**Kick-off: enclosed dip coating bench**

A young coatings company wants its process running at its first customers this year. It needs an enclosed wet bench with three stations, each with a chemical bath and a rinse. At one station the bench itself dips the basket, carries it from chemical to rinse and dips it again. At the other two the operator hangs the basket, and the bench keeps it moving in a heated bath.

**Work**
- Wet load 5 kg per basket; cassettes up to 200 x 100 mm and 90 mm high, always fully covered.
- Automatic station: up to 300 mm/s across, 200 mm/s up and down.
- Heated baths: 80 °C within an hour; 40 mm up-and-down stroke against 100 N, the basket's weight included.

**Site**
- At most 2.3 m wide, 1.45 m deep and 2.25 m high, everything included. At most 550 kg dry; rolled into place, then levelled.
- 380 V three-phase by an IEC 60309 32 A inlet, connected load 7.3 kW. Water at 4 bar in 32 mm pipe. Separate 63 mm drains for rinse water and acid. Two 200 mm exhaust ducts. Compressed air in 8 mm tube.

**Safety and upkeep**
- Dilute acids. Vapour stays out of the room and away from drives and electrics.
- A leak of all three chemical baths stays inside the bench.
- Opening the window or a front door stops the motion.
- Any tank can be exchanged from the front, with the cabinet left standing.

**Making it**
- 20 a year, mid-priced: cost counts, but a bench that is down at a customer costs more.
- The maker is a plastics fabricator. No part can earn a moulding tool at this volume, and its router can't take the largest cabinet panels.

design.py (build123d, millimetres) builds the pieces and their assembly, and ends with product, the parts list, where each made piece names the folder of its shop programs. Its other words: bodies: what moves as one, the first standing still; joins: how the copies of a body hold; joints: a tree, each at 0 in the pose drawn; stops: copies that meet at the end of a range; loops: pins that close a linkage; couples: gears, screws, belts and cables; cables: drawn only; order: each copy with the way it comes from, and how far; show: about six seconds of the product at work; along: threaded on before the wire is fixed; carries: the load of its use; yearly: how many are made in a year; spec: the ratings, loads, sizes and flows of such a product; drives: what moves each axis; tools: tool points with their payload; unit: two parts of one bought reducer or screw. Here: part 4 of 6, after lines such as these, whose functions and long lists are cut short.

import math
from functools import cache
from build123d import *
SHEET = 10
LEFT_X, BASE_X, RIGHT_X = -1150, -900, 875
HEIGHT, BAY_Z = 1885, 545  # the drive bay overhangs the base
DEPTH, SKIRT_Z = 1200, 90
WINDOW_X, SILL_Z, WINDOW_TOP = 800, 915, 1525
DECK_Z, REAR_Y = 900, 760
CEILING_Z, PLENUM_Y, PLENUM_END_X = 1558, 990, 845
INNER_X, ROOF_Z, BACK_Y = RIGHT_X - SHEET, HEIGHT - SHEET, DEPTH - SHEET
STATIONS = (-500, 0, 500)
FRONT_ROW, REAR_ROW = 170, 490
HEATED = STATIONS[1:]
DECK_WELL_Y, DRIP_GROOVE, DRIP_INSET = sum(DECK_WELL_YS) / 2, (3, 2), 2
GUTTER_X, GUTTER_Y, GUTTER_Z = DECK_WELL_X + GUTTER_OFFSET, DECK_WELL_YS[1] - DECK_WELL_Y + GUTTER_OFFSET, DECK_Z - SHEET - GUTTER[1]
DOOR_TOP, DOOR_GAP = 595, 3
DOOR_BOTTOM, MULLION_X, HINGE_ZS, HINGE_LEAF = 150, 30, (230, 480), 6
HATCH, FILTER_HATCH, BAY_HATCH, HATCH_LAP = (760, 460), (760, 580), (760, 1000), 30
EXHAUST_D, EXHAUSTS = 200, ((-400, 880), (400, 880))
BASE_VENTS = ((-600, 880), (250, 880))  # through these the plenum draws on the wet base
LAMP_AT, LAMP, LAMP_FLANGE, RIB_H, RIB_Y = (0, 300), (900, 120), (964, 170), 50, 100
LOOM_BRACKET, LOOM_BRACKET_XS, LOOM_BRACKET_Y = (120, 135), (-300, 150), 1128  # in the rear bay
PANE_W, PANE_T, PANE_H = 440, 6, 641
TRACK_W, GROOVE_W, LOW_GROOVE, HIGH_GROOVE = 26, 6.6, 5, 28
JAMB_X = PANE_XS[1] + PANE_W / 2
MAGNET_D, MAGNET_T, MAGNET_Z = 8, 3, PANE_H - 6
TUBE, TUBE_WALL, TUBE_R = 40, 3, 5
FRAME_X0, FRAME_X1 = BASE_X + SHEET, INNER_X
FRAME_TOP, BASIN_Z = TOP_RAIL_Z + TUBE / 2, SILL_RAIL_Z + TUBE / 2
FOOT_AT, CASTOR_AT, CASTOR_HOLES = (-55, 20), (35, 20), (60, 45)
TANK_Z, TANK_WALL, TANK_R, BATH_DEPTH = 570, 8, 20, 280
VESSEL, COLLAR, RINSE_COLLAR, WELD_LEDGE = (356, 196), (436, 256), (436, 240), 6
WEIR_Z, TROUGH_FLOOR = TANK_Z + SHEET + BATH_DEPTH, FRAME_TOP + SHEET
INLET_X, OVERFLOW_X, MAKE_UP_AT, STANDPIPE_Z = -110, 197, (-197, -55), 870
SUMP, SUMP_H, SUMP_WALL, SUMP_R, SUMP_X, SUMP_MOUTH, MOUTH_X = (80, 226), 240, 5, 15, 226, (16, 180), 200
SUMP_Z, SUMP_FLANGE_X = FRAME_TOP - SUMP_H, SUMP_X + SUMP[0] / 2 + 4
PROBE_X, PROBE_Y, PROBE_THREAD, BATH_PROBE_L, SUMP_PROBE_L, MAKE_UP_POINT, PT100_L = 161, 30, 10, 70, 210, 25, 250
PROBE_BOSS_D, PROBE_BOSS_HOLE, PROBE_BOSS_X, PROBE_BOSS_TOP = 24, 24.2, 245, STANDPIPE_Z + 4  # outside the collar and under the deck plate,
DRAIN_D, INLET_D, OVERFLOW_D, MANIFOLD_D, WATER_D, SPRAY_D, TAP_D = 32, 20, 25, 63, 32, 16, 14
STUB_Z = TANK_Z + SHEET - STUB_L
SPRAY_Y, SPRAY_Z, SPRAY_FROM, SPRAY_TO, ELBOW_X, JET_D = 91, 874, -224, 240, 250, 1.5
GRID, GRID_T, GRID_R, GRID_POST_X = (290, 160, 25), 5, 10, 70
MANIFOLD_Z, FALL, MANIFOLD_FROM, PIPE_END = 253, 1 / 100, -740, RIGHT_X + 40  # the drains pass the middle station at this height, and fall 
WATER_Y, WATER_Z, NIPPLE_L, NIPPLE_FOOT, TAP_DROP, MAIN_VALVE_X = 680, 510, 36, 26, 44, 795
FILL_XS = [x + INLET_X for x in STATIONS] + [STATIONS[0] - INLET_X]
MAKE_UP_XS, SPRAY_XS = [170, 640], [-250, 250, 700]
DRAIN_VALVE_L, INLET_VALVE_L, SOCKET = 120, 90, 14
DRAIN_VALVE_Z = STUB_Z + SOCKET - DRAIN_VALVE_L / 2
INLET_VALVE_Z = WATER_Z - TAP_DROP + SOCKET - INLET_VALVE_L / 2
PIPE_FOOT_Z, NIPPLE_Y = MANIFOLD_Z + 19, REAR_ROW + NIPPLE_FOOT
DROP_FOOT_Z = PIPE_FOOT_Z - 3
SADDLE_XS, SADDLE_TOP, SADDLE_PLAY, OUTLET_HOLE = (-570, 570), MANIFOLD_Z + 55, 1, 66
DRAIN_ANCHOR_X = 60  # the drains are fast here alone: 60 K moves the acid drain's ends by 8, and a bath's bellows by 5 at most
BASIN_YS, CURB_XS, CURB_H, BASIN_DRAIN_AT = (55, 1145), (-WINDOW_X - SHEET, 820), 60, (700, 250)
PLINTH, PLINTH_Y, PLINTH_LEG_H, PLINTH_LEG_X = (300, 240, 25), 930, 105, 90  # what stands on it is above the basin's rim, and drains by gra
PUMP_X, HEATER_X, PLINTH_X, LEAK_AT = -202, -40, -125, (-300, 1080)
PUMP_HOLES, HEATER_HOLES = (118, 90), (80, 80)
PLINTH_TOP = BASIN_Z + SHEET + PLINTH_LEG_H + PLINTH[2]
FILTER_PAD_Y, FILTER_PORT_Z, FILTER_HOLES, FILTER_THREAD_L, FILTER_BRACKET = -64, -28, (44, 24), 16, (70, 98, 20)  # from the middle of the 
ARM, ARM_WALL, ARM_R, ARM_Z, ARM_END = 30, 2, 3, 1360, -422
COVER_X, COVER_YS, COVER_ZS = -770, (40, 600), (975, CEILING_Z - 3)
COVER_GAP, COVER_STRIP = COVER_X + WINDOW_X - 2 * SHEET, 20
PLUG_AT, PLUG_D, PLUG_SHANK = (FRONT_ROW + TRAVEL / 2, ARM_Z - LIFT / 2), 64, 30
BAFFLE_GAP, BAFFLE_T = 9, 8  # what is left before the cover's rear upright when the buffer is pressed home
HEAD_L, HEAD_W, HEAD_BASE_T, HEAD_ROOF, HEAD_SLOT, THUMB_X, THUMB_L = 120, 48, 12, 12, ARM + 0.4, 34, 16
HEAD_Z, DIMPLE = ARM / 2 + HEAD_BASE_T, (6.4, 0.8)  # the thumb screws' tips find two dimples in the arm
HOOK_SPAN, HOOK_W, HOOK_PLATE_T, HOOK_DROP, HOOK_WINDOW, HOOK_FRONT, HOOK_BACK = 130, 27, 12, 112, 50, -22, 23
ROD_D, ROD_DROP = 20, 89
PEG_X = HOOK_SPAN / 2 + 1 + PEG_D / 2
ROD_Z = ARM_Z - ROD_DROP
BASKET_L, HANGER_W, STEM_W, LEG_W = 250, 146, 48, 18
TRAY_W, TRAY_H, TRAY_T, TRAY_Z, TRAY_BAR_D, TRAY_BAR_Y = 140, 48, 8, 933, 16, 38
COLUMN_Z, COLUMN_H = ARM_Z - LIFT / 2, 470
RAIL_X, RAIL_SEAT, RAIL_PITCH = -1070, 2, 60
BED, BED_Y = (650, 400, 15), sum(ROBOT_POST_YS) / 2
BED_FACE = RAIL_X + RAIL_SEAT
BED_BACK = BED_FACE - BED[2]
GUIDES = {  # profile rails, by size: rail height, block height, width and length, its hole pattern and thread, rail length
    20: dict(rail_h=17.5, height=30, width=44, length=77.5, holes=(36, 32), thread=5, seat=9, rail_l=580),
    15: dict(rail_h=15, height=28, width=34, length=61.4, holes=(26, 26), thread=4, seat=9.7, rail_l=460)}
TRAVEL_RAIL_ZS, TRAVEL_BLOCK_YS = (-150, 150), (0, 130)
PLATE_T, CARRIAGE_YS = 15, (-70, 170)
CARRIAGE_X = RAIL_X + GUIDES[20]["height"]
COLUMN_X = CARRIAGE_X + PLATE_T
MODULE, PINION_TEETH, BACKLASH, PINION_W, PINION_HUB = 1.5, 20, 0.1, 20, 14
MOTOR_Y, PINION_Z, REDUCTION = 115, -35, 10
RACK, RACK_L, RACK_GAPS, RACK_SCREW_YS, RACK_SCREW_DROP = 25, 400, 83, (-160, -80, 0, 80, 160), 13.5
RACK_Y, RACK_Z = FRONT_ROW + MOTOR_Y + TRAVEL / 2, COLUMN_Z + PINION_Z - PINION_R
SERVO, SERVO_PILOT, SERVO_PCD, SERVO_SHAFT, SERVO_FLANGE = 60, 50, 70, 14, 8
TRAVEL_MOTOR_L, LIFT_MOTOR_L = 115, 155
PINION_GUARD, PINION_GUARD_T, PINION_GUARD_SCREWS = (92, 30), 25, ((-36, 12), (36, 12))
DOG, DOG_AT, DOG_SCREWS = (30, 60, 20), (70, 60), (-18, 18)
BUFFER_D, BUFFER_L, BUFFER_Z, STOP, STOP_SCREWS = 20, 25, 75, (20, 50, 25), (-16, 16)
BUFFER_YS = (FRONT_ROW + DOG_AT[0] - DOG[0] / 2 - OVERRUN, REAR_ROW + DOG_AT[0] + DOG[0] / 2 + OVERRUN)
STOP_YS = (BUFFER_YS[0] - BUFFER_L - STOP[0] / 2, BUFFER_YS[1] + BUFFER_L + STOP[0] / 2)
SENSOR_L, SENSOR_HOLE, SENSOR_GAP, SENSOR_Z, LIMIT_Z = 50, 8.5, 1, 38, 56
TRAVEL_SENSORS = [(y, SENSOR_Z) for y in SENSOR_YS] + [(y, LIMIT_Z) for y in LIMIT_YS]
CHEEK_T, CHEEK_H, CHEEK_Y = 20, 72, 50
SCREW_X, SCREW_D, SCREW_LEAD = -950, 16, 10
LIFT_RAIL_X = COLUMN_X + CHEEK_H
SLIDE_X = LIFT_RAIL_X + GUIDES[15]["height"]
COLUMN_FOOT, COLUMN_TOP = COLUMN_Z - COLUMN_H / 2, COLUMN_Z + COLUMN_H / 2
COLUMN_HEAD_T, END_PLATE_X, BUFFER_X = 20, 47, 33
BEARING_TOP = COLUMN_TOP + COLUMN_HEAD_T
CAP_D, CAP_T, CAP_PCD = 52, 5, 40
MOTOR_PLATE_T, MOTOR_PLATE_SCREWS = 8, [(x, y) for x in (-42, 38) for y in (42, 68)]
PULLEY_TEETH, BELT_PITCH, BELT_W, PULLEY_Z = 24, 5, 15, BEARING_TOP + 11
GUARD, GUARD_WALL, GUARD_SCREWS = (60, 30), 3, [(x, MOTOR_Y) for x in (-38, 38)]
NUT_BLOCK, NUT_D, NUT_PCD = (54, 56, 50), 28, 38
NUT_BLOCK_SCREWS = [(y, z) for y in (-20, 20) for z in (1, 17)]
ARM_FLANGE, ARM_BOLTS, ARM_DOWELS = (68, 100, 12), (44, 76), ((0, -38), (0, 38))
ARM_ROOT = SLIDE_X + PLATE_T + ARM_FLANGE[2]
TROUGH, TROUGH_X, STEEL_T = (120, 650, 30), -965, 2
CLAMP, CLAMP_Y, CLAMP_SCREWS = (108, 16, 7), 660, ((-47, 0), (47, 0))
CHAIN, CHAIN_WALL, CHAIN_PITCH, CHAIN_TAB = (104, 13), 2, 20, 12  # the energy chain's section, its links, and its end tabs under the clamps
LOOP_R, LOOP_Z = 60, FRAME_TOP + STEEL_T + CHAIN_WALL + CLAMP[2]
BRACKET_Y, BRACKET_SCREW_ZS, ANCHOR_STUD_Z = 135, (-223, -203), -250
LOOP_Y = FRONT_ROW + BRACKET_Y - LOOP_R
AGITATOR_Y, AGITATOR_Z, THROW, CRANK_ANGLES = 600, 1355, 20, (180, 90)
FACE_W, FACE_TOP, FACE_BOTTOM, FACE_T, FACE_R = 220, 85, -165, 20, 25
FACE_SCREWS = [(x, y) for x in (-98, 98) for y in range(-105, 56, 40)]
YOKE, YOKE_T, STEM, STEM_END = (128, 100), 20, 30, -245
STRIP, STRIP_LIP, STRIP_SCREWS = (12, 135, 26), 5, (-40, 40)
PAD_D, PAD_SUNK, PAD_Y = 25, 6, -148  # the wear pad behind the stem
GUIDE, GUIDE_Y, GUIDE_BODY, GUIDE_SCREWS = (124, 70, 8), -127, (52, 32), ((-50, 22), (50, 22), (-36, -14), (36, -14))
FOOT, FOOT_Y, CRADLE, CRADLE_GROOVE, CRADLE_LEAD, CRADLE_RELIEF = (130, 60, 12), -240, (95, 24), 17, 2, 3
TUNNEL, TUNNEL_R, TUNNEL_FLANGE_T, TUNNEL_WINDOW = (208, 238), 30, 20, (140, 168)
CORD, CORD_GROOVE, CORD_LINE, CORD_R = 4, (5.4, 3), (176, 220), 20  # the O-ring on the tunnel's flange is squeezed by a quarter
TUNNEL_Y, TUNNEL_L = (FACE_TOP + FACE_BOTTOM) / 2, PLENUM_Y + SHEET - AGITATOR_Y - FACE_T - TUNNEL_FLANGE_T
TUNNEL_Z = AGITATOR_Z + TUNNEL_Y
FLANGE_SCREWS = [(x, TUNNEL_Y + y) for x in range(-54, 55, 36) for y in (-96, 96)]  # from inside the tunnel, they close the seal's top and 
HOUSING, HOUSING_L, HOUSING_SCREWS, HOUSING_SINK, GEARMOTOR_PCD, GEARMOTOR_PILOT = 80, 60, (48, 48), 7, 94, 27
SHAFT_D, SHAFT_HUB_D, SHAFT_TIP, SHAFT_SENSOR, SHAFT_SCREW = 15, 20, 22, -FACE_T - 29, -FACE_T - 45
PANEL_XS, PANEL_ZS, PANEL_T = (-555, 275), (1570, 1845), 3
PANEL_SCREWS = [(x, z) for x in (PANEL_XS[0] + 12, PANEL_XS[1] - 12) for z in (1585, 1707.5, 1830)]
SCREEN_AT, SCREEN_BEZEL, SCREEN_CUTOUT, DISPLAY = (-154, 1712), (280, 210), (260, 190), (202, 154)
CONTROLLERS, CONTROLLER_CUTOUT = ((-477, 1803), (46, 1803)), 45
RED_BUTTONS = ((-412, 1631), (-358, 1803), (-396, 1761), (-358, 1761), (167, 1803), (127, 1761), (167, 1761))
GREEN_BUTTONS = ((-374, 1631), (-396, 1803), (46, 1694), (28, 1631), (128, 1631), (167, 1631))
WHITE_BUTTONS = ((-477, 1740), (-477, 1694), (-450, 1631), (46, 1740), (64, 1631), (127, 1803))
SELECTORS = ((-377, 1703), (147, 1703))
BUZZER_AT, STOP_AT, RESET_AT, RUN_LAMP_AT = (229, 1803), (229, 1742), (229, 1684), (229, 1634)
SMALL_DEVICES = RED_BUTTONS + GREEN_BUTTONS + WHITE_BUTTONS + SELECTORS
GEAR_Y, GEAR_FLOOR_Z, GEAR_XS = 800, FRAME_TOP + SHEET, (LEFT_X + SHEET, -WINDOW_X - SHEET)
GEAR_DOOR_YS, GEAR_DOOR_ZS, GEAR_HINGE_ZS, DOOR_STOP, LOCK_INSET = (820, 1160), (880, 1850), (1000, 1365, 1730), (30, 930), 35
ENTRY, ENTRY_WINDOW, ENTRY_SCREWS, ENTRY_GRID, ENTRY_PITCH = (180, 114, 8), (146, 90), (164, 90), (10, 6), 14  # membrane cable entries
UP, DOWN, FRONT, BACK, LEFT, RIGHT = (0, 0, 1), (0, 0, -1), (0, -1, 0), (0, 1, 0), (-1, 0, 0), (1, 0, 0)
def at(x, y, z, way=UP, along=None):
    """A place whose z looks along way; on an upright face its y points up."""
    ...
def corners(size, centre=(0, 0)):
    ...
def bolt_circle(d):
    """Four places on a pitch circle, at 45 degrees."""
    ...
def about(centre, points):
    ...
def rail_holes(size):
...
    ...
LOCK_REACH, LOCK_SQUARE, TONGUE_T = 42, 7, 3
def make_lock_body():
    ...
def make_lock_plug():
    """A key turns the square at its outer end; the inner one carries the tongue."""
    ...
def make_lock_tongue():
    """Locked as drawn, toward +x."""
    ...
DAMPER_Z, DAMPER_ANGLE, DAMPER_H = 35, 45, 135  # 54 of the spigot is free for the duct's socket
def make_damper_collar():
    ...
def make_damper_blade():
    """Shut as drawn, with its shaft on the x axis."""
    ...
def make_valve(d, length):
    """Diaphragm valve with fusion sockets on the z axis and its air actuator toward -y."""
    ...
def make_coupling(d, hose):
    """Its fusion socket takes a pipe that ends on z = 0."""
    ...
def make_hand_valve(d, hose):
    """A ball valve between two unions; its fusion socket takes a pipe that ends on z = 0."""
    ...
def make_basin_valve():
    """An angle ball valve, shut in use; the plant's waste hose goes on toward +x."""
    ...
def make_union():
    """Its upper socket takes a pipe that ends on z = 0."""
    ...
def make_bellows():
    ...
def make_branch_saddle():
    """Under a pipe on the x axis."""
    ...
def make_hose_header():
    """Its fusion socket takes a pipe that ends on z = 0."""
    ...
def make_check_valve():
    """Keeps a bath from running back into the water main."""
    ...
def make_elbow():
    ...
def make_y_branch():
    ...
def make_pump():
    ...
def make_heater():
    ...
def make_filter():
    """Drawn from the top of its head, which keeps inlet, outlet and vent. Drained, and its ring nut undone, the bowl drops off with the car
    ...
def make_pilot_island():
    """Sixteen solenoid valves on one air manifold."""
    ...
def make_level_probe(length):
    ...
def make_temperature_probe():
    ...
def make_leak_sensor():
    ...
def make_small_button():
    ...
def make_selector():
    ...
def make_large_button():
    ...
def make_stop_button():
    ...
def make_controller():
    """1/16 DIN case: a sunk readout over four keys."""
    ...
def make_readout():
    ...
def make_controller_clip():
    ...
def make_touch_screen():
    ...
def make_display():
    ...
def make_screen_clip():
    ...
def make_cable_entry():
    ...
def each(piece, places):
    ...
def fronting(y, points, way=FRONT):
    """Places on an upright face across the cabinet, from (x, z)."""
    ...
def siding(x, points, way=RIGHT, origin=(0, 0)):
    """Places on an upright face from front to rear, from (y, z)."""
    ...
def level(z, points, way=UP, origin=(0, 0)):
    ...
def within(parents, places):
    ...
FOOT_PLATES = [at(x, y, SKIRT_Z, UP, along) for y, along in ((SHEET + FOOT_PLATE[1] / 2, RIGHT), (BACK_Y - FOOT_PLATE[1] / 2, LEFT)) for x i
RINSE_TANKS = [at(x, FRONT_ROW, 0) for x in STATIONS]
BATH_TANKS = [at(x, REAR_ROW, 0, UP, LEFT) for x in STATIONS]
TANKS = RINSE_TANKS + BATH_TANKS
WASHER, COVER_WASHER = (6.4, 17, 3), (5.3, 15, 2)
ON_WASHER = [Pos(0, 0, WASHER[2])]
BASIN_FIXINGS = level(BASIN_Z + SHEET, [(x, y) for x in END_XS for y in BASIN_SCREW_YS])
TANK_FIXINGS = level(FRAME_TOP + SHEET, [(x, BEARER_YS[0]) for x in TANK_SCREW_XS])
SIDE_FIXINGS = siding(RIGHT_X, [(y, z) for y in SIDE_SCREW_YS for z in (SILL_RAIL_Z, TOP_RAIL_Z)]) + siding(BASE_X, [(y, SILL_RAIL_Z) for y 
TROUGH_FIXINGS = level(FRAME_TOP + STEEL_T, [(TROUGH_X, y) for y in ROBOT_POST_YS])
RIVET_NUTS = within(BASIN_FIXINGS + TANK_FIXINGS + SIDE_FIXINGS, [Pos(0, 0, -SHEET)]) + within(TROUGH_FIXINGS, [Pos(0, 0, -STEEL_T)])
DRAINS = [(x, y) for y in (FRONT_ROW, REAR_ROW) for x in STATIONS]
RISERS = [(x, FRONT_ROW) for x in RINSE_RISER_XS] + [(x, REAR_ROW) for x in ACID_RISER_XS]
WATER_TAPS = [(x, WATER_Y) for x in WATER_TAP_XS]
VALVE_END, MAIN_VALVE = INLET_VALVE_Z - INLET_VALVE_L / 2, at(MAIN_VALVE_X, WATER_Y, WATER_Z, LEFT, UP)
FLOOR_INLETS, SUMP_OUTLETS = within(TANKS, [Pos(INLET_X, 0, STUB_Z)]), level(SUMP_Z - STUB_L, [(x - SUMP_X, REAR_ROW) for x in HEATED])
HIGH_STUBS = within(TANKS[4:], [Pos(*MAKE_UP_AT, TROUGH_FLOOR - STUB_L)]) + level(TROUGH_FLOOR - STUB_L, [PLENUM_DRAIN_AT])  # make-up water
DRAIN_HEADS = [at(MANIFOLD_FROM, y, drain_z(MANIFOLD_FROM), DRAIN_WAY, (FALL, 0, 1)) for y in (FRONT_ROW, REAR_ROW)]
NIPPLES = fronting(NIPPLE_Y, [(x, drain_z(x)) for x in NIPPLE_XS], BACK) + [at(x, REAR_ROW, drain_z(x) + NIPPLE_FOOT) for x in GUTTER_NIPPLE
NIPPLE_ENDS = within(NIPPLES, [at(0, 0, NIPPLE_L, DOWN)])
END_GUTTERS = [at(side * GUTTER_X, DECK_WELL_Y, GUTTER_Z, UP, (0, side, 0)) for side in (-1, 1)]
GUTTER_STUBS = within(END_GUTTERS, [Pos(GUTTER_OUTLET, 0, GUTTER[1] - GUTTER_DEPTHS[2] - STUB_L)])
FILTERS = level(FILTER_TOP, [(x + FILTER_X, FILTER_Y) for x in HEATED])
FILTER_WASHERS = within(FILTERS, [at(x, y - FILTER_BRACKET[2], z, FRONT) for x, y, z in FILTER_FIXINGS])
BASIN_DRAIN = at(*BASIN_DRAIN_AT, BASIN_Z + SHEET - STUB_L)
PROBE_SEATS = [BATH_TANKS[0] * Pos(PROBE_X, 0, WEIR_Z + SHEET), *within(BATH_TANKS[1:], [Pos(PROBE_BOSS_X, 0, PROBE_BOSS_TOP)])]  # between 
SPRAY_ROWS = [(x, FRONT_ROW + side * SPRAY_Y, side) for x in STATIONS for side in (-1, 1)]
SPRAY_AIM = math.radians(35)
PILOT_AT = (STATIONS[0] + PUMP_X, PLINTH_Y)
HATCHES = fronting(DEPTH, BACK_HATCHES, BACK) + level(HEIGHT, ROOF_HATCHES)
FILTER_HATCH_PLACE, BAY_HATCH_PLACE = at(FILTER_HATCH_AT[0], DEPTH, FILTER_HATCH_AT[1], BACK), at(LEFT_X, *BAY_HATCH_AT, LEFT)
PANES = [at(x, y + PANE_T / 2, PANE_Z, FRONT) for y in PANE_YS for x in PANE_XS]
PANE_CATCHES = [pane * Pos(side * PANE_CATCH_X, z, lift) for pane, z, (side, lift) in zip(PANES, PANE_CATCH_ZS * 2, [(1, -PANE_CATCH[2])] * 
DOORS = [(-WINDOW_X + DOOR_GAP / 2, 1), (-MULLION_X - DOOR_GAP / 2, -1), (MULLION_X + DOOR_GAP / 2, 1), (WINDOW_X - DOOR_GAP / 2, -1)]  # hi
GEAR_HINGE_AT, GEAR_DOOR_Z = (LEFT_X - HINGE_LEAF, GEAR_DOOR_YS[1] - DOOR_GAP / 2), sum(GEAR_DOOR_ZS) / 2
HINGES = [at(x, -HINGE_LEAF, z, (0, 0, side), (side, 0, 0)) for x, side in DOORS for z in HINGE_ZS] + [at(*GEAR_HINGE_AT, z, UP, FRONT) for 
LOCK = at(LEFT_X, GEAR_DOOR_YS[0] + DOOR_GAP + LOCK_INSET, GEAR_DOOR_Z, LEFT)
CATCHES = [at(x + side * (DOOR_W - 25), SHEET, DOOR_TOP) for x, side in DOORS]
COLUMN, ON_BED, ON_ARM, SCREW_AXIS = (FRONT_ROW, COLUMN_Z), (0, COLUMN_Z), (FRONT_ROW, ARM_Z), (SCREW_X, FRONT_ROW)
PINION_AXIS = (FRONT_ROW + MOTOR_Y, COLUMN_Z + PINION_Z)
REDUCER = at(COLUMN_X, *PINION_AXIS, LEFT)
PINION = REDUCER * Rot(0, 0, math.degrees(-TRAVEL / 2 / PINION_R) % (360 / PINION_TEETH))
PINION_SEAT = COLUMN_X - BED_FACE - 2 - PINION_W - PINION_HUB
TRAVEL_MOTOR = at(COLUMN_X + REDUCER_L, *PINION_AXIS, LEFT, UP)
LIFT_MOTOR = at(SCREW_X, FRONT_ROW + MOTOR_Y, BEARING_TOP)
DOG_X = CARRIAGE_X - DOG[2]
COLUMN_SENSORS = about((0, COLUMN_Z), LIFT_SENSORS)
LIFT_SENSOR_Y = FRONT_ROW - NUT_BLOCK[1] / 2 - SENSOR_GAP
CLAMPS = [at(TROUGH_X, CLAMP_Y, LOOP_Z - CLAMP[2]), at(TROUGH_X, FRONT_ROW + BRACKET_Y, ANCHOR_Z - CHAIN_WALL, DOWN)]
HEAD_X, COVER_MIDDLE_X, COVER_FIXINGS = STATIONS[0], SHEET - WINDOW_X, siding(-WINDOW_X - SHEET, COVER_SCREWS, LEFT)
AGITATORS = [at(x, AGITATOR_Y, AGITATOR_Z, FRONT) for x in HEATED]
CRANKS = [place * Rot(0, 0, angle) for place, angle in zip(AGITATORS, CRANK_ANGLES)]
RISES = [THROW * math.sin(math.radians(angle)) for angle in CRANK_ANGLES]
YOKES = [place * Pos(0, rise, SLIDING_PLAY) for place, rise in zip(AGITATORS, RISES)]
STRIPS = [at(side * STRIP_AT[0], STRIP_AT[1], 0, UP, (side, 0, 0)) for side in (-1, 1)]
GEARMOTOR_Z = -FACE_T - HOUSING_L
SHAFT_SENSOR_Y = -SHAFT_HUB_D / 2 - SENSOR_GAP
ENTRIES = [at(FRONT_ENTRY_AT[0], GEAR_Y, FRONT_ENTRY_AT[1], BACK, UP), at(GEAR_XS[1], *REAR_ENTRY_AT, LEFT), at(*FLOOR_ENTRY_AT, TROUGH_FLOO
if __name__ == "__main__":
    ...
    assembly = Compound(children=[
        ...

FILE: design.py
        *each(make_nut(16, 24, 14.8), within(FOOT_PLATES, [at(*FOOT_AT, 0, DOWN)])),  # Foot nut
        *each(make_castor(), within(FOOT_PLATES, [Pos(*CASTOR_AT)])),  # Castor
        *each(make_cap_screw(8, 12), within(FOOT_PLATES, level(-4, corners(CASTOR_HOLES, CASTOR_AT), DOWN))),  # Castor screw
        *each(make_rivet_nut(), RIVET_NUTS),  # Rivet nut
        # Basin and pipework
        at(0, 0, BASIN_Z) * make_basin_floor(),  # Basin floor-1
        *each(make_long_curb(), [at(sum(CURB_XS) / 2, y, BASIN_Z + SHEET + CURB_H / 2, FRONT) for y in (BASIN_YS[0] + 2 * SHEET, BASIN_YS[1] - SHEET)]),  # Long curb
        *each(make_end_curb(), [at(x, DEPTH / 2, BASIN_Z + SHEET + CURB_H / 2, RIGHT) for x in (CURB_XS[0], CURB_XS[1] - SHEET)]),  # End curb
        *each(make_ring(*WASHER), BASIN_FIXINGS),  # Basin washer
        *each(make_button_screw(6, 25), within(BASIN_FIXINGS, ON_WASHER)),  # Basin screw
        at(SADDLE_XS[0] - SHEET / 2, 0, 0, RIGHT) * make_high_saddle(),  # High saddle-1
        at(SADDLE_XS[1] - SHEET / 2, 0, 0, RIGHT) * make_saddle(),  # Saddle-1
        at(DRAIN_ANCHOR_X - SHEET / 2, 0, 0, RIGHT) * make_drain_anchor(),  # Drain anchor-1
        *each(make_plinth_leg(), [at(x + PLINTH_X + side * PLINTH_LEG_X - SHEET / 2, PLINTH_Y, BASIN_Z + SHEET + PLINTH_LEG_H / 2, RIGHT) for x in STATIONS for side in (-1, 1)]),  # Plinth leg
        *each(make_plinth(), level(PLINTH_TOP - PLINTH[2], [(x + PLINTH_X, PLINTH_Y) for x in STATIONS])),  # Plinth
        BASIN_DRAIN * make_basin_valve(),  # Basin valve-1
        DRAIN_HEADS[0] * make_rinse_drain(),  # Rinse drain-1
        DRAIN_HEADS[1] * make_acid_drain(),  # Acid drain-1
        at(MANIFOLD_FROM, WATER_Y, WATER_Z, RIGHT, DOWN) * make_water_manifold(),  # Water manifold-1
        MAIN_VALVE * make_valve(DRAIN_D, DRAIN_VALVE_L),  # Main valve-1
        at(WATER_INLET_X, WATER_Y, WATER_Z, RIGHT) * make_water_inlet(),  # Water inlet-1
        *each(make_drain_plug(), within(DRAIN_HEADS, [at(0, 0, 0, DOWN)])),  # Drain plug
        at(MANIFOLD_FROM, WATER_Y, WATER_Z, LEFT) * make_water_plug(),  # Water plug-1
        *each(make_drop_pipe(), level(DROP_FOOT_Z, DRAINS[:3])),  # Drop pipe
        *each(make_bellows(), level(DROP_FOOT_Z, DRAINS[3:])),  # Bellows
        *each(make_valve(DRAIN_D, DRAIN_VALVE_L), level(DRAIN_VALVE_Z, DRAINS)),  # Drain valve
        *each(make_riser(), level(PIPE_FOOT_Z, RISERS)),  # Riser
        *each(make_union(), level(STUB_Z, RISERS)),  # Union
        *each(make_nipple(), NIPPLES),  # Nipple
        *each(make_hose_header(), NIPPLE_ENDS[1:3]),  # Hose header
        *each(make_branch_saddle(), level(WATER_Z, WATER_TAPS)),  # Branch saddle
        *each(make_valve(INLET_D, INLET_VALVE_L), level(INLET_VALVE_Z, WATER_TAPS)),  # Inlet valve
        *each(make_y_branch(), level(VALVE_END, [(x, WATER_Y) for x in SPRAY_XS])),  # Y branch
        *each(make_check_valve(), level(VALVE_END, [(x, WATER_Y) for x in FILL_XS + MAKE_UP_XS])),  # Check valve
        *each(make_pump(), level(PLINTH_TOP, [(x + PUMP_X, PLINTH_Y) for x in HEATED])),  # Pump
        *each(make_heater(), level(PLINTH_TOP, [(x + HEATER_X, PLINTH_Y) for x in HEATED])),  # Heater
        *each(make_filter_bracket(), within(FILTERS, [at(0, FILTER_PAD_Y, 0, FRONT)])),  # Filter bracket
        *each(make_filter(), FILTERS),  # Filter
        *each(make_ring(*WASHER), FILTER_WASHERS),  # Filter washer
        *each(make_cap_screw(6, 35), within(FILTER_WASHERS, ON_WASHER)),  # Filter screw
        at(*PILOT_AT, PLINTH_TOP) * make_pilot_island(),  # Pilot island-1
        *each(make_cap_screw(6, 20), level(PLINTH_TOP + 6, corners(PUMP_HOLES, PILOT_AT) + [
            p for x in HEATED for u, pattern in ((PUMP_X, PUMP_HOLES), (HEATER_X, HEATER_HOLES)) for p in corners(pattern, (x + u, PLINTH_Y))])),  # Plinth screw
        at(*LEAK_AT, BASIN_Z + SHEET) * make_leak_sensor(),  # Leak sensor-1
        # Tanks
        *each(make_vessel_floor(), within(TANKS, [Pos(0, 0, TANK_Z)])),  # Vessel floor
        *each(make_vessel(), within(RINSE_TANKS, [Pos(0, 0, TANK_Z + SHEET)])),  # Rinse vessel
        BATH_TANKS[0] * Pos(0, 0, TANK_Z + SHEET) * make_vessel(),  # White vessel-1

        BATH_TANKS[1] * Pos(0, 0, TANK_Z + SHEET) * make_hot_vessel(),  # White hot vessel-1
        BATH_TANKS[2] * Pos(0, 0, TANK_Z + SHEET) * make_hot_vessel(),  # Natural vessel-1
        *each(make_tank_flange(), within(TANKS[:4], [Pos(0, 0, FRAME_TOP)])),  # Tank flange
        *each(make_sump_flange(), within(TANKS[4:], [Pos(0, 0, FRAME_TOP)])),  # Sump flange
        *each(make_sump(), within(TANKS[4:], [Pos(SUMP_X, 0, SUMP_Z)])),  # Sump
        *each(make_sump_floor(), within(TANKS[4:], [Pos(SUMP_X, 0, SUMP_Z - SHEET)])),  # Sump floor
        *each(make_rinse_collar(), within(RINSE_TANKS, [Pos(0, 0, FRAME_TOP + SHEET)])),  # Rinse collar
        BATH_TANKS[0] * Pos(0, 0, FRAME_TOP + SHEET) * make_bath_collar(),  # White collar-1
        BATH_TANKS[1] * Pos(0, 0, FRAME_TOP + SHEET) * make_hot_collar(),  # White hot collar-1
        BATH_TANKS[2] * Pos(0, 0, FRAME_TOP + SHEET) * make_hot_collar(),  # Natural collar-1
        *each(make_floor_grid(), within(TANKS, [Pos(0, 0, TANK_Z + SHEET)])),  # Floor grid
        *each(make_grid_post(), within(TANKS, [Pos(GRID_POST_X, 0, TANK_Z + SHEET)])),  # Grid post
        *each(make_thumb_screw(), within(TANKS, [Pos(GRID_POST_X, 0, TANK_Z + SHEET + GRID[2])])),  # Grid screw
        *each(make_drain_stub(), within(TANKS, [Pos(0, 0, STUB_Z)]) + [BASIN_DRAIN]),  # Drain stub
        *each(make_inlet_stub(), FLOOR_INLETS + HIGH_STUBS + GUTTER_STUBS),  # Inlet stub
        *each(make_overflow_pipe(), level(STUB_Z, RISERS[:4])),  # Overflow pipe
        *each(make_standpipe(), level(STUB_Z, RISERS[4:])),  # Standpipe
        *each(make_return_stub(), SUMP_OUTLETS),  # Return stub
        *each(make_coupling(INLET_D, 16), FLOOR_INLETS[:4] + HIGH_STUBS + GUTTER_STUBS + NIPPLE_ENDS[:1] + NIPPLE_ENDS[3:]),  # Inlet coupling
        *each(make_hand_valve(OVERFLOW_D, 20), SUMP_OUTLETS),  # Suction valve
        *each(make_hand_valve(INLET_D, 16), level(STUB_Z, [(x - INLET_X, REAR_ROW) for x in HEATED])),  # Return valve
        *each(make_ring(*WASHER), TANK_FIXINGS),  # Tank washer
        *each(make_button_screw(6, 25), within(TANK_FIXINGS, ON_WASHER)),  # Tank screw
        *each(make_spray_bar(), [at(x + SPRAY_FROM, y, SPRAY_Z, RIGHT, (0, -side * math.cos(SPRAY_AIM), -math.sin(SPRAY_AIM))) for x, y, side in SPRAY_ROWS]),  # Spray bar
        *each(make_spray_plug(), [at(x + SPRAY_FROM, y, SPRAY_Z, LEFT) for x, y, _ in SPRAY_ROWS]),  # Spray plug
        *each(make_elbow(), [at(x + ELBOW_X, y, SPRAY_Z) for x, y, _ in SPRAY_ROWS]),  # Elbow
        PROBE_SEATS[0] * Pos(0, 0, -SHEET) * make_probe_bridge(),  # Probe bridge-1
        *each(make_probe_boss(), within(TANKS[4:], level(FRAME_TOP, [(PROBE_BOSS_X, -PROBE_Y), (PROBE_BOSS_X, PROBE_Y)]))),  # Probe boss
        PROBE_SEATS[0] * Pos(0, PROBE_Y) * make_level_probe(BATH_PROBE_L),  # Level probe-1
        *each(make_level_probe(SUMP_PROBE_L), within(PROBE_SEATS[1:], [Pos(0, PROBE_Y)])),  # Sump probe
        *each(make_temperature_probe(), within(PROBE_SEATS, [Pos(0, -PROBE_Y)])),  # Temperature probe
        *each(make_gland(), within(BATH_TANKS[:1], siding(COLLAR[0] / 2, [(-SPRAY_Y, SPRAY_Z), (SPRAY_Y, SPRAY_Z)]))),  # Probe gland
        # Travel axis
        at(BED_BACK, BED_Y, COLUMN_Z, RIGHT) * make_travel_bed(),  # Travel bed-1
        *each(make_cap_screw(8, 16), siding(BED_BACK - TUBE_WALL, BED_BOLTS, LEFT, ON_BED)),  # Bed bolt
        *each(make_rail(20), siding(RAIL_X, [(BED_Y, z) for z in TRAVEL_RAIL_ZS], RIGHT, ON_BED)),  # Travel rail
        *each(make_cap_screw(5, 20), siding(RAIL_X + GUIDES[20]["seat"], [(BED_Y + y, z) for z in TRAVEL_RAIL_ZS for y in rail_holes(20)], RIGHT, ON_BED)),  # Travel rail screw
        at(BED_FACE, RACK_Y, RACK_Z, RIGHT) * make_rack(),  # Rack-1
        *each(make_cap_screw(6, 30), siding(BED_FACE + RACK - 7, RACK_SCREWS, RIGHT, ON_BED)),  # Rack screw
        *each(make_stop_block(), siding(BED_FACE, [(y, BUFFER_Z) for y in STOP_YS], RIGHT, ON_BED)),  # Stop block
        *each(make_cap_screw(6, 30), siding(BED_FACE + STOP[2] - 7, STOP_BOLTS, RIGHT, ON_BED)),  # Stop screw
        *each(make_buffer(), [at(BED_FACE + STOP[2] / 2, y - way[1] * BUFFER_L, COLUMN_Z + BUFFER_Z, way) for y, way in zip(BUFFER_YS, (BACK, FRONT))]),  # Travel buffer
        *each(make_sensor(), siding(DOG_X - SENSOR_GAP, TRAVEL_SENSORS, RIGHT, ON_BED)),  # Travel sensor
        *each(make_nut(8, 13, 4), [place for x, way in ((BED_BACK, LEFT), (BED_FACE, RIGHT)) for place in siding(x, TRAVEL_SENSORS, way, ON_BED)]),  # Travel sensor nut
        at(TROUGH_X, BED_Y, FRAME_TOP) * make_cable_trough(),  # Cable trough-1
        *each(make_button_screw(6, 16), TROUGH_FIXINGS),  # Trough screw
        at(TROUGH_X, LOOP_Y, LOOP_Z) * make_chain_run(),  # Chain run-1
        at(TROUGH_X, LOOP_Y, LOOP_Z) * make_chain_bend(),  # Chain bend-1
        *each(make_rail_block(20), siding(RAIL_X, TRAVEL_BLOCKS, RIGHT, COLUMN)),  # Travel block
        at(CARRIAGE_X, *COLUMN, RIGHT) * make_travel_carriage(),  # Travel carriage-1
        *each(make_cap_screw(5, 20), siding(COLUMN_X, TRAVEL_BLOCK_SCREWS, RIGHT, COLUMN)),  # Travel block screw
        *each(make_travel_dog(), siding(DOG_X, [DOG_AT], RIGHT, COLUMN)),  # Travel dog
        *each(make_cap_screw(5, 25), siding(COLUMN_X, about(DOG_AT, [(0, z) for z in DOG_SCREWS]), RIGHT, COLUMN)),  # Dog screw
        REDUCER * make_reducer(),  # Reducer-1
        REDUCER * make_reducer_input(),  # Reducer input-1
        REDUCER * at(*COLLAR_SCREW, BACK) * make_cap_screw(5, 16),  # Collar screw-1
        PINION * make_reducer_output(),  # Reducer output-1
        *each(make_cap_screw(5, 20), siding(CARRIAGE_X + 6, REDUCER_SCREWS, LEFT, COLUMN)),  # Reducer screw
        PINION * make_key(),  # Key-1
        PINION * Pos(0, 0, PINION_SEAT) * make_pinion(),  # Pinion-1
        PINION * at(-HUB_D / 2, 0, PINION_SEAT + PINION_HUB / 2, LEFT) * make_set_screw(4, 6),  # Pinion screw-1
        at(CARRIAGE_X - PINION_GUARD_T, *PINION_AXIS, RIGHT) * make_pinion_guard(),  # Pinion guard-1
        *each(make_cap_screw(5, 25), siding(COLUMN_X, HOOD_SCREWS, RIGHT, COLUMN)),  # Pinion guard screw
        TRAVEL_MOTOR * make_servo(TRAVEL_MOTOR_L),  # Travel motor-1
        TRAVEL_MOTOR * make_servo_rotor(),  # Travel rotor-1
        *each(make_cap_screw(5, 20), within([TRAVEL_MOTOR], level(-SERVO_FLANGE, bolt_circle(SERVO_PCD), DOWN))),  # Travel motor screw
        at(COLUMN_X, FRONT_ROW + BRACKET_Y, ANCHOR_Z) * make_cable_anchor(),  # Cable anchor-1
        *each(make_button_screw(5, 12), siding(COLUMN_X + STEEL_T, [(BRACKET_Y, z) for z in BRACKET_SCREW_ZS], RIGHT, COLUMN)),  # Anchor screw
        *each(make_cable_clamp(), within(CLAMPS, [Pos(0, 0, 0), at(0, 0, 2 * CLAMP[2], DOWN)])),  # Cable clamp
        *each(make_cap_screw(4, 20), within(CLAMPS, level(2 * CLAMP[2], CLAMP_SCREWS))),  # Clamp screw
        *each(make_clinch_nut(), within(CLAMPS, level(-CHAIN_WALL - STEEL_T, CLAMP_SCREWS, DOWN))),  # Clamp nut
        # Lift axis
        *each(make_cheek(), siding(COLUMN_X, [(-CHEEK_Y, 0), (CHEEK_Y, 0)], RIGHT, COLUMN)),  # Cheek
        *each(make_dowel(), siding(COLUMN_X - 10, CHEEK_DOWELS, RIGHT, COLUMN)),  # Cheek dowel
        *each(make_cap_screw(6, 20), siding(CARRIAGE_X + 7, CHEEK_SCREWS, LEFT, COLUMN)),  # Cheek screw
        *each(make_rail(15), [at(LIFT_RAIL_X, FRONT_ROW + y, COLUMN_Z, RIGHT, UP) for y in (-CHEEK_Y, CHEEK_Y)]),  # Lift rail
        *each(make_cap_screw(4, 20), siding(LIFT_RAIL_X + GUIDES[15]["seat"], [(y, z) for y in (-CHEEK_Y, CHEEK_Y) for z in rail_holes(15)], RIGHT, COLUMN)),  # Lift rail screw
        at(*SCREW_AXIS, COLUMN_TOP) * make_column_head(),  # Column head-1
        *each(make_cap_screw(6, 25), level(BEARING_TOP - 7, END_SCREWS, UP, SCREW_AXIS)),  # Column head screw
        at(*SCREW_AXIS, COLUMN_FOOT - PLATE_T) * make_column_foot(),  # Column foot-1
        *each(make_cap_screw(6, 25), level(COLUMN_FOOT - PLATE_T, END_SCREWS, DOWN, SCREW_AXIS)),  # Column foot screw
        *each(make_buffer(), [at(SCREW_X + BUFFER_X, FRONT_ROW, z, way) for z, way in ((COLUMN_FOOT, UP), (COLUMN_TOP, DOWN))]),  # Lift buffer
        *each(make_sensor(), fronting(LIFT_SENSOR_Y, COLUMN_SENSORS, BACK)),  # Lift sensor
        *each(make_nut(8, 13, 4), [place for way in (FRONT, BACK) for place in fronting(FRONT_ROW - CHEEK_Y + way[1] * CHEEK_T / 2, COLUMN_SENSORS, way)]),  # Lift sensor nut
        at(*SCREW_AXIS, BEARING_TOP) * make_ball_screw(),  # Ball screw-1
        *each(make_inner_ring(12, 28, 8), [at(*SCREW_AXIS, FIXED_BEARING_Z + z) for z in (0, 8)]),  # Fixed bearing inner
        *each(make_outer_ring(12, 28, 8), [at(*SCREW_AXIS, FIXED_BEARING_Z + z) for z in (0, 8)]),  # Fixed bearing outer
        at(*SCREW_AXIS, FOOT_BEARING_Z) * make_foot_inner_ring(),  # Foot bearing inner-1
        at(*SCREW_AXIS, FOOT_BEARING_Z) * make_foot_outer_ring(),  # Foot bearing outer-1
        at(*SCREW_AXIS, FOOT_BEARING_Z - CLIP_T) * make_ring(9.6, 14.5, CLIP_T),  # Foot circlip-1
        at(*SCREW_AXIS, CAP_Z) * make_bearing_cap(),  # Bearing cap-1
        *each(make_cap_screw(4, 20), level(CAP_Z + CAP_T, bolt_circle(CAP_PCD), UP, SCREW_AXIS)),  # Bearing cap screw
        at(*SCREW_AXIS, CAP_Z) * make_lock_nut(),  # Lock nut-1
        at(*SCREW_AXIS, PULLEY_Z) * make_pulley(10, flanged=True),  # Screw pulley-1
        at(SCREW_X + 4.5 + 12, FRONT_ROW, PULLEY_Z + 10, RIGHT) * make_set_screw(4, 12),  # Screw pulley screw-1
        at(*SCREW_AXIS, BEARING_TOP) * make_motor_plate(),  # Motor plate-1
        *each(make_ring(5.3, 10, 1), level(BEARING_TOP + MOTOR_PLATE_T, MOTOR_PLATE_SCREWS, UP, SCREW_AXIS)),  # Motor plate washer
        *each(make_cap_screw(5, 20), level(BEARING_TOP + MOTOR_PLATE_T + 1, MOTOR_PLATE_SCREWS, UP, SCREW_AXIS)),  # Motor plate screw
        LIFT_MOTOR * make_servo(LIFT_MOTOR_L),  # Lift motor-1
        LIFT_MOTOR * make_servo_rotor(),  # Lift rotor-1
        *each(make_cap_screw(5, 16), within([LIFT_MOTOR], level(-SERVO_FLANGE, bolt_circle(SERVO_PCD), DOWN))),  # Lift motor screw
        at(SCREW_X, FRONT_ROW + MOTOR_Y, PULLEY_Z) * make_pulley(SERVO_SHAFT, flanged=False),  # Motor pulley-1
        at(SCREW_X + SERVO_FLAT + 10, FRONT_ROW + MOTOR_Y, PULLEY_Z + 10, RIGHT) * make_set_screw(4, 10),  # Motor pulley screw-1
        at(SCREW_X, FRONT_ROW + MOTOR_Y / 2, PULLEY_Z + 2.5) * make_belt(),  # Belt-1
        at(*SCREW_AXIS, BEARING_TOP + MOTOR_PLATE_T) * make_belt_guard(),  # Belt guard-1
        *each(make_button_screw(5, 10), level(BEARING_TOP + MOTOR_PLATE_T + GUARD_WALL, GUARD_SCREWS, UP, SCREW_AXIS)),  # Guard screw
        *each(make_rail_block(15), [at(LIFT_RAIL_X, y, z, RIGHT, UP) for y, z in about(ON_ARM, LIFT_BLOCKS)]),  # Lift block
        at(SLIDE_X, *ON_ARM, RIGHT) * make_lift_carriage(),  # Lift carriage-1
        *each(make_cap_screw(4, 12), siding(SLIDE_X + PLATE_T - 7, LIFT_BLOCK_SCREWS, RIGHT, ON_ARM)),  # Lift block screw
        at(*SCREW_AXIS, ARM_Z) * make_nut_block(),  # Nut block-1
        *each(make_cap_screw(6, 20), siding(SLIDE_X + PLATE_T - 7, NUT_BLOCK_SCREWS, RIGHT, ON_ARM)),  # Nut block screw
        at(*SCREW_AXIS, ARM_Z - NUT_BLOCK[2] / 2) * make_ball_nut(),  # Ball nut-1
        *each(make_cap_screw(5, 20), level(ARM_Z - NUT_BLOCK[2] / 2 - 10, bolt_circle(NUT_PCD), DOWN, SCREW_AXIS)),  # Ball nut screw
        # Arm, head and basket
        at(SLIDE_X + PLATE_T, *ON_ARM, RIGHT) * make_arm_flange(),  # Arm flange-1
        *each(make_dowel(), siding(SLIDE_X + PLATE_T - 10, ARM_DOWELS, RIGHT, ON_ARM)),  # Arm dowel
        *each(make_cap_screw(8, 25), siding(ARM_ROOT, corners(ARM_BOLTS), RIGHT, ON_ARM)),  # Arm bolt
        at(ARM_ROOT, *ON_ARM, RIGHT) * make_arm(),  # Arm-1
        at(ARM_END, *ON_ARM, RIGHT) * make_tube_insert(ARM, ARM_WALL, ARM_R),  # Arm plug-1
        at(COVER_MIDDLE_X + (COVER_GAP - BAFFLE_T) / 2, *ON_ARM, RIGHT) * make_baffle(),  # Baffle-1
        at(HEAD_X, *ON_ARM) * make_head_cover(),  # Head cover-1
        at(HEAD_X, FRONT_ROW, ARM_Z - HEAD_Z) * make_head_base(),  # Head base-1
        at(HEAD_X, FRONT_ROW + HOOK_BACK, ARM_Z - (HEAD_Z + HOOK_WINDOW) / 2, FRONT) * make_hook_plate(),  # Hook plate-1
        *each(make_hook(), [at(HEAD_X + x, FRONT_ROW, ROD_Z, RIGHT) for x in (-HOOK_SPAN / 2, HOOK_SPAN / 2 - HOOK_W)]),  # Hook
        *each(make_thumb_screw(), level(ARM_Z + ARM / 2 - DIMPLE[1] + THUMB_L, [(HEAD_X + x, FRONT_ROW) for x in (-THUMB_X, THUMB_X)])),  # Thumb screw
        at(HEAD_X, FRONT_ROW, ROD_Z, RIGHT) * make_basket_rod(),  # Basket rod-1
        *each(make_rod_peg(), level(ROD_Z - ROD_D / 2, [(HEAD_X + x, FRONT_ROW) for x in (-PEG_X, PEG_X)], DOWN)),  # Rod peg
        *each(make_hanger(), [at(HEAD_X + way[0] * BASKET_L / 2, FRONT_ROW, ROD_Z, way) for way in (LEFT, RIGHT)]),  # Hanger
        *each(make_button_screw(6, 25), [at(HEAD_X + way[0] * (BASKET_L / 2 + SHEET), FRONT_ROW, ROD_Z, way) for way in (LEFT, RIGHT)]),  # Hanger screw
        *each(make_tray_side(), [at(HEAD_X, FRONT_ROW + way[1] * (TRAY_W / 2 - TRAY_T), TRAY_Z, way) for way in (FRONT, BACK)]),  # Tray side
        *each(make_tray_end(), [at(HEAD_X + way[0] * (BASKET_L / 2 - TRAY_T), FRONT_ROW, TRAY_Z, way) for way in (LEFT, RIGHT)]),  # Tray end
        *each(make_tray_bar(), siding(HEAD_X, [(FRONT_ROW + y, TRAY_Z) for y in (-TRAY_BAR_Y, TRAY_BAR_Y)])),  # Tray bar
        # Chamber
        at(-WINDOW_X - SHEET, 0, 0, RIGHT) * make_left_wall(),  # Left wall-1
        at(-WINDOW_X - SHEET, 0, 0, RIGHT) * make_base_partition(),  # Base partition-1
        at(COVER_X - SHEET, 0, 0, RIGHT) * make_slot_cover(),  # Slot cover-1
        at(-WINDOW_X, 0, 0, RIGHT) * make_slot_plate(),  # Slot plate-1
        *each(make_cover_upright(), siding(COVER_MIDDLE_X, [(y, sum(COVER_ZS) / 2) for y in (COVER_YS[0] + COVER_STRIP / 2, COVER_YS[1] - COVER_STRIP / 2)])),  # Cover upright
        at(COVER_MIDDLE_X, sum(COVER_YS) / 2, COVER_ZS[0] + COVER_STRIP / 2, RIGHT) * make_cover_sill(),  # Cover sill-1
        *each(make_ring(*COVER_WASHER), COVER_FIXINGS),  # Cover washer
        *each(make_button_screw(5, 22), within(COVER_FIXINGS, [Pos(0, 0, COVER_WASHER[2])])),  # Cover screw
        at(COVER_X, *PLUG_AT, RIGHT) * make_tongue_plug(),  # Tongue plug-1
        at(0, 0, DECK_Z - SHEET) * make_deck(),  # Deck-1
        *each(make_long_gutter(), [at(0, DECK_WELL_Y - side * GUTTER_Y, GUTTER_Z, UP, (side, 0, 0)) for side in (1, -1)]),  # Long gutter
        *each(make_end_gutter(), END_GUTTERS),  # End gutter
        at(0, 0, DECK_Z - SHEET) * make_deck_plate(),  # Deck plate-1
        at(HEATED[0], REAR_ROW, DECK_Z) * make_bath_rim(),  # White bath rim-1
        at(HEATED[1], REAR_ROW, DECK_Z) * make_bath_rim(),  # Natural bath rim-1
        at(0, REAR_Y + SHEET, 0, FRONT) * make_rear_wall(),  # Rear wall-1
        at(0, PLENUM_Y + SHEET, 0, FRONT) * make_plenum_back(),  # Plenum back-1
        at(PLENUM_END_X, (REAR_Y + SHEET + PLENUM_Y) / 2, (TROUGH_FLOOR + ROOF_Z) / 2, RIGHT) * make_plenum_end(),  # Plenum end-1
        at(0, 0, FRAME_TOP) * make_plenum_floor(),  # Plenum floor-1
        *each(make_loom_bracket(), [at(x, LOOM_BRACKET_Y, TROUGH_FLOOR + LOOM_BRACKET[1] / 2, RIGHT) for x in LOOM_BRACKET_XS]),  # Loom bracket
        *each(make_base_vent(), level(TROUGH_FLOOR, BASE_VENTS)),  # Base vent
        at(0, 0, CEILING_Z) * make_ceiling(),  # Ceiling-1
        *each(make_ceiling_rib(), [at((INNER_X - WINDOW_X) / 2, LAMP_AT[1] + y + SHEET / 2, CEILING_Z + SHEET + RIB_H / 2, FRONT) for y in (-RIB_Y, RIB_Y)]),  # Ceiling rib
        at((INNER_X - WINDOW_X) / 2, SHEET + TRACK_W / 2, DECK_Z) * make_lower_track(),  # Lower track-1
        at((INNER_X - WINDOW_X) / 2, SHEET + TRACK_W / 2, CEILING_Z, DOWN) * make_upper_track(),  # Upper track-1
        at(JAMB_X, SHEET + TRACK_W / 2, (DECK_Z + SHEET + WINDOW_TOP) / 2, RIGHT) * make_jamb(),  # Jamb-1
        *each(make_pane(), PANES),  # Pane
        *each(make_magnet(), within(PANES, [Pos(0, MAGNET_Z, PANE_T - MAGNET_T)])),  # Pane magnet
        *each(make_pane_catch(), PANE_CATCHES),  # Pane catch
        # Agitators
        *each(make_tunnel(), [at(x, PLENUM_Y + SHEET, TUNNEL_Z, FRONT) for x in HEATED]),  # Tunnel
        *each(make_tunnel_flange(), within(AGITATORS, [Pos(0, 0, -FACE_T - TUNNEL_FLANGE_T)])),  # Tunnel flange
        *each(make_agitator_plate(), within(AGITATORS, [Pos(0, 0, -FACE_T)])),  # Agitator plate
        *each(make_tunnel_seal(), within(AGITATORS, [Pos(0, TUNNEL_Y, CORD_GROOVE[1] / 2 - FACE_T)])),  # Tunnel seal
        *each(make_button_screw(5, 30), within(AGITATORS, level(0, FACE_SCREWS))),  # Agitator plate screw
        *each(make_button_screw(5, 30), within(AGITATORS, level(-FACE_T - TUNNEL_FLANGE_T, FLANGE_SCREWS, DOWN))),  # Tunnel flange screw
        *each(make_yoke_strip(), within(AGITATORS, STRIPS)),  # Yoke strip
        *each(make_button_screw(5, 35), within(AGITATORS, level(STRIP[2], STRIP_FIXINGS))),  # Strip screw
        *each(make_wear_pad(), within(AGITATORS, [Pos(0, PAD_Y, -PAD_SUNK)])),  # Wear pad
        *each(make_agitator_housing(), within(AGITATORS, [Pos(0, 0, GEARMOTOR_Z)])),  # Agitator housing
        *each(make_ring(5, 9, 1), within(AGITATORS, level(-HOUSING_SINK, corners(HOUSING_SCREWS)))),  # Sealing washer

        *each(make_cap_screw(5, 25), within(AGITATORS, level(1 - HOUSING_SINK, corners(HOUSING_SCREWS)))),  # Housing screw
        *each(make_gearmotor(), within(AGITATORS, [Pos(0, 0, GEARMOTOR_Z)])),  # Gearmotor
        *each(make_gearmotor_shaft(), within(CRANKS, [Pos(0, 0, GEARMOTOR_Z)])),  # Gearmotor shaft
        *each(make_cap_screw(5, 65), within(AGITATORS, level(GEARMOTOR_Z - GEARHEAD_L, bolt_circle(GEARMOTOR_PCD), DOWN))),  # Gearmotor screw
        *each(make_agitator_shaft(), CRANKS),  # Agitator shaft
        *each(make_set_screw(5, 5), within(CRANKS, [at(4.5 + 5, 0, SHAFT_SCREW, RIGHT)])),  # Shaft screw
        *each(make_inner_ring(SHAFT_D, 32, 9), within(AGITATORS, [Pos(0, 0, SHAFT_SHOULDER + z) for z in (0, 9)])),  # Shaft bearing inner
        *each(make_outer_ring(SHAFT_D, 32, 9), within(AGITATORS, [Pos(0, 0, SHAFT_SHOULDER + z) for z in (0, 9)])),  # Shaft bearing outer
        *each(make_ring(GROOVE_D, 20, CLIP_T), within(AGITATORS, [Pos(0, 0, -FACE_T)])),  # Shaft circlip
        *each(make_ring(SHAFT_D, 26, 7), within(AGITATORS, [Pos(0, 0, 2 - FACE_T)])),  # Lip seal
        *each(make_sensor(), within(AGITATORS, [at(0, SHAFT_SENSOR_Y, SHAFT_SENSOR, BACK)])),  # Top sensor
        *each(make_nut(8, 13, 4), within(AGITATORS, [at(0, -HOUSING / 2, SHAFT_SENSOR, FRONT)])),  # Top sensor nut
        *each(make_eccentric(), within(CRANKS, [Pos(THROW, 0, ECCENTRIC_BACK)])),  # Eccentric
        *each(make_cap_screw(5, 35), within(CRANKS, [at(ECCENTRIC_SCREW_R, 0, ECCENTRIC_SCREW_Z, RIGHT)])),  # Eccentric screw
        *each(make_yoke(), YOKES),  # Yoke
        *each(make_stem_guide(), within(AGITATORS, [Pos(0, GUIDE_Y)])),  # Stem guide
        *each(make_button_screw(5, 20), within(AGITATORS, level(GUIDE[2], GUIDE_SCREWS, UP, (0, GUIDE_Y)))),  # Guide screw
        *each(make_cradle_back(), within(YOKES, [Pos(0, FOOT_Y, YOKE_T)])),  # Cradle back
        *each(make_cradle(), [at(x, CRADLE_Y, AGITATOR_Z + rise + FOOT_Y - FOOT[1] / 2) for x, rise in zip(HEATED, RISES)]),  # Cradle
        # Outer shell
        at(0, SHEET, 0, FRONT) * make_front(),  # Front-1
        at(0, DEPTH, 0, FRONT) * make_upper_back(),  # Upper back-1
        at(0, DEPTH, 0, FRONT) * make_lower_back(),  # Lower back-1
        at(INNER_X, 0, 0, RIGHT) * make_right_side(),  # Right side-1
        at(LEFT_X, 0, 0, RIGHT) * make_bay_side(),  # Bay side-1
        at(BASE_X, 0, 0, RIGHT) * make_base_side(),  # Base side-1
        at((LEFT_X + SHEET + FRAME_X0) / 2, DEPTH / 2, BAY_Z) * make_bay_floor(),  # Bay floor-1
        at(0, 0, ROOF_Z) * make_roof(),  # Roof-1
        *each(make_ring(*WASHER), SIDE_FIXINGS),  # Side washer
        *each(make_button_screw(6, 25), within(SIDE_FIXINGS, ON_WASHER)),  # Side screw
        FILTER_HATCH_PLACE * make_filter_hatch(),  # Filter hatch-1
        *each(make_hatch(), HATCHES[:2]),  # Hatch
        *each(make_roof_hatch(), HATCHES[2:]),  # Roof hatch
        *each(make_button_screw(5, 20), within([FILTER_HATCH_PLACE], level(SHEET, hatch_screws(FILTER_HATCH))) + within(HATCHES, level(SHEET, hatch_screws(HATCH)))),  # Hatch screw
        BAY_HATCH_PLACE * make_bay_hatch(),  # Bay hatch-1
        *each(make_button_screw(5, 20), within([BAY_HATCH_PLACE], level(SHEET, hatch_screws(BAY_HATCH)))),  # Bay hatch screw
        *each(make_door(), [at(x + side * DOOR_GAP / 2, SHEET, (DOOR_BOTTOM + DOOR_TOP) / 2, FRONT, (side, 0, 0)) for x, side in DOORS]),  # Door
        *each(make_fixed_leaf(), HINGES),  # Fixed leaf
        *each(make_door_leaf(), HINGES),  # Door leaf
        *each(make_door_catch(), CATCHES),  # Door catch
        *each(make_door_strike(), CATCHES),  # Door strike
        *each(make_damper_collar(), level(HEIGHT, EXHAUSTS)),  # Damper collar
        *each(make_damper_blade(), within(level(HEIGHT + DAMPER_Z, EXHAUSTS), [Rot(-DAMPER_ANGLE, 0, 0)])),  # Damper blade
        # Switchgear cubicle
        at(0, 0, GEAR_FLOOR_Z - SHEET) * make_gear_floor(),  # Gear floor-1
        at(0, GEAR_Y, 0, FRONT) * make_gear_wall(),  # Gear wall-1
        at(GEAR_XS[0], GEAR_DOOR_YS[1] - DOOR_GAP, GEAR_DOOR_Z, LEFT) * make_gear_door(),  # Gear door-1
        at(GEAR_XS[0], GEAR_DOOR_YS[0], GEAR_DOOR_Z, RIGHT) * make_door_stop(),  # Door stop-1
        LOCK * make_lock_body(),  # Lock body-1
        LOCK * make_lock_plug(),  # Lock plug-1
        LOCK * make_lock_tongue(),  # Lock tongue-1
        LOCK * at(0, 0, -2 * SHEET - TONGUE_T, DOWN) * make_button_screw(4, 8),  # Lock screw-1
        *each(make_cable_entry(), ENTRIES),  # Cable entry
        *each(make_button_screw(5, 16), within(ENTRIES, level(ENTRY[2], corners(ENTRY_SCREWS)))),  # Entry screw
        # Control panel
        at(0, 0, 0, FRONT) * make_control_panel(),  # Control panel-1
        *each(make_button_screw(4, 12), fronting(-PANEL_T, PANEL_SCREWS)),  # Panel screw
        *each(make_touch_screen(), fronting(-PANEL_T, [SCREEN_AT])),  # Touch screen
        *each(make_display(), fronting(-PANEL_T - 2, [SCREEN_AT])),  # Display
        *each(make_screen_clip(), fronting(0, [SCREEN_AT], BACK)),  # Screen clip
        *each(make_controller(), fronting(-PANEL_T, CONTROLLERS)),  # Temperature controller
        *each(make_readout(), fronting(-PANEL_T, CONTROLLERS)),  # Readout
        *each(make_controller_clip(), fronting(0, CONTROLLERS, BACK)),  # Controller clip
        *each(make_small_button(), fronting(-PANEL_T, RED_BUTTONS)),  # Red button
        *each(make_small_button(), fronting(-PANEL_T, GREEN_BUTTONS)),  # Green button
        *each(make_small_button(), fronting(-PANEL_T, WHITE_BUTTONS)),  # White button
        *each(make_selector(), fronting(-PANEL_T, SELECTORS)),  # Selector
        *each(make_ring(16, 22, 4), fronting(0, SMALL_DEVICES, BACK)),  # Small ring nut
        *each(make_large_button(), fronting(-PANEL_T, [BUZZER_AT])),  # Buzzer
        *each(make_stop_button(), fronting(-PANEL_T, [STOP_AT])),  # Stop button
        *each(make_large_button(), fronting(-PANEL_T, [RESET_AT])),  # Reset button
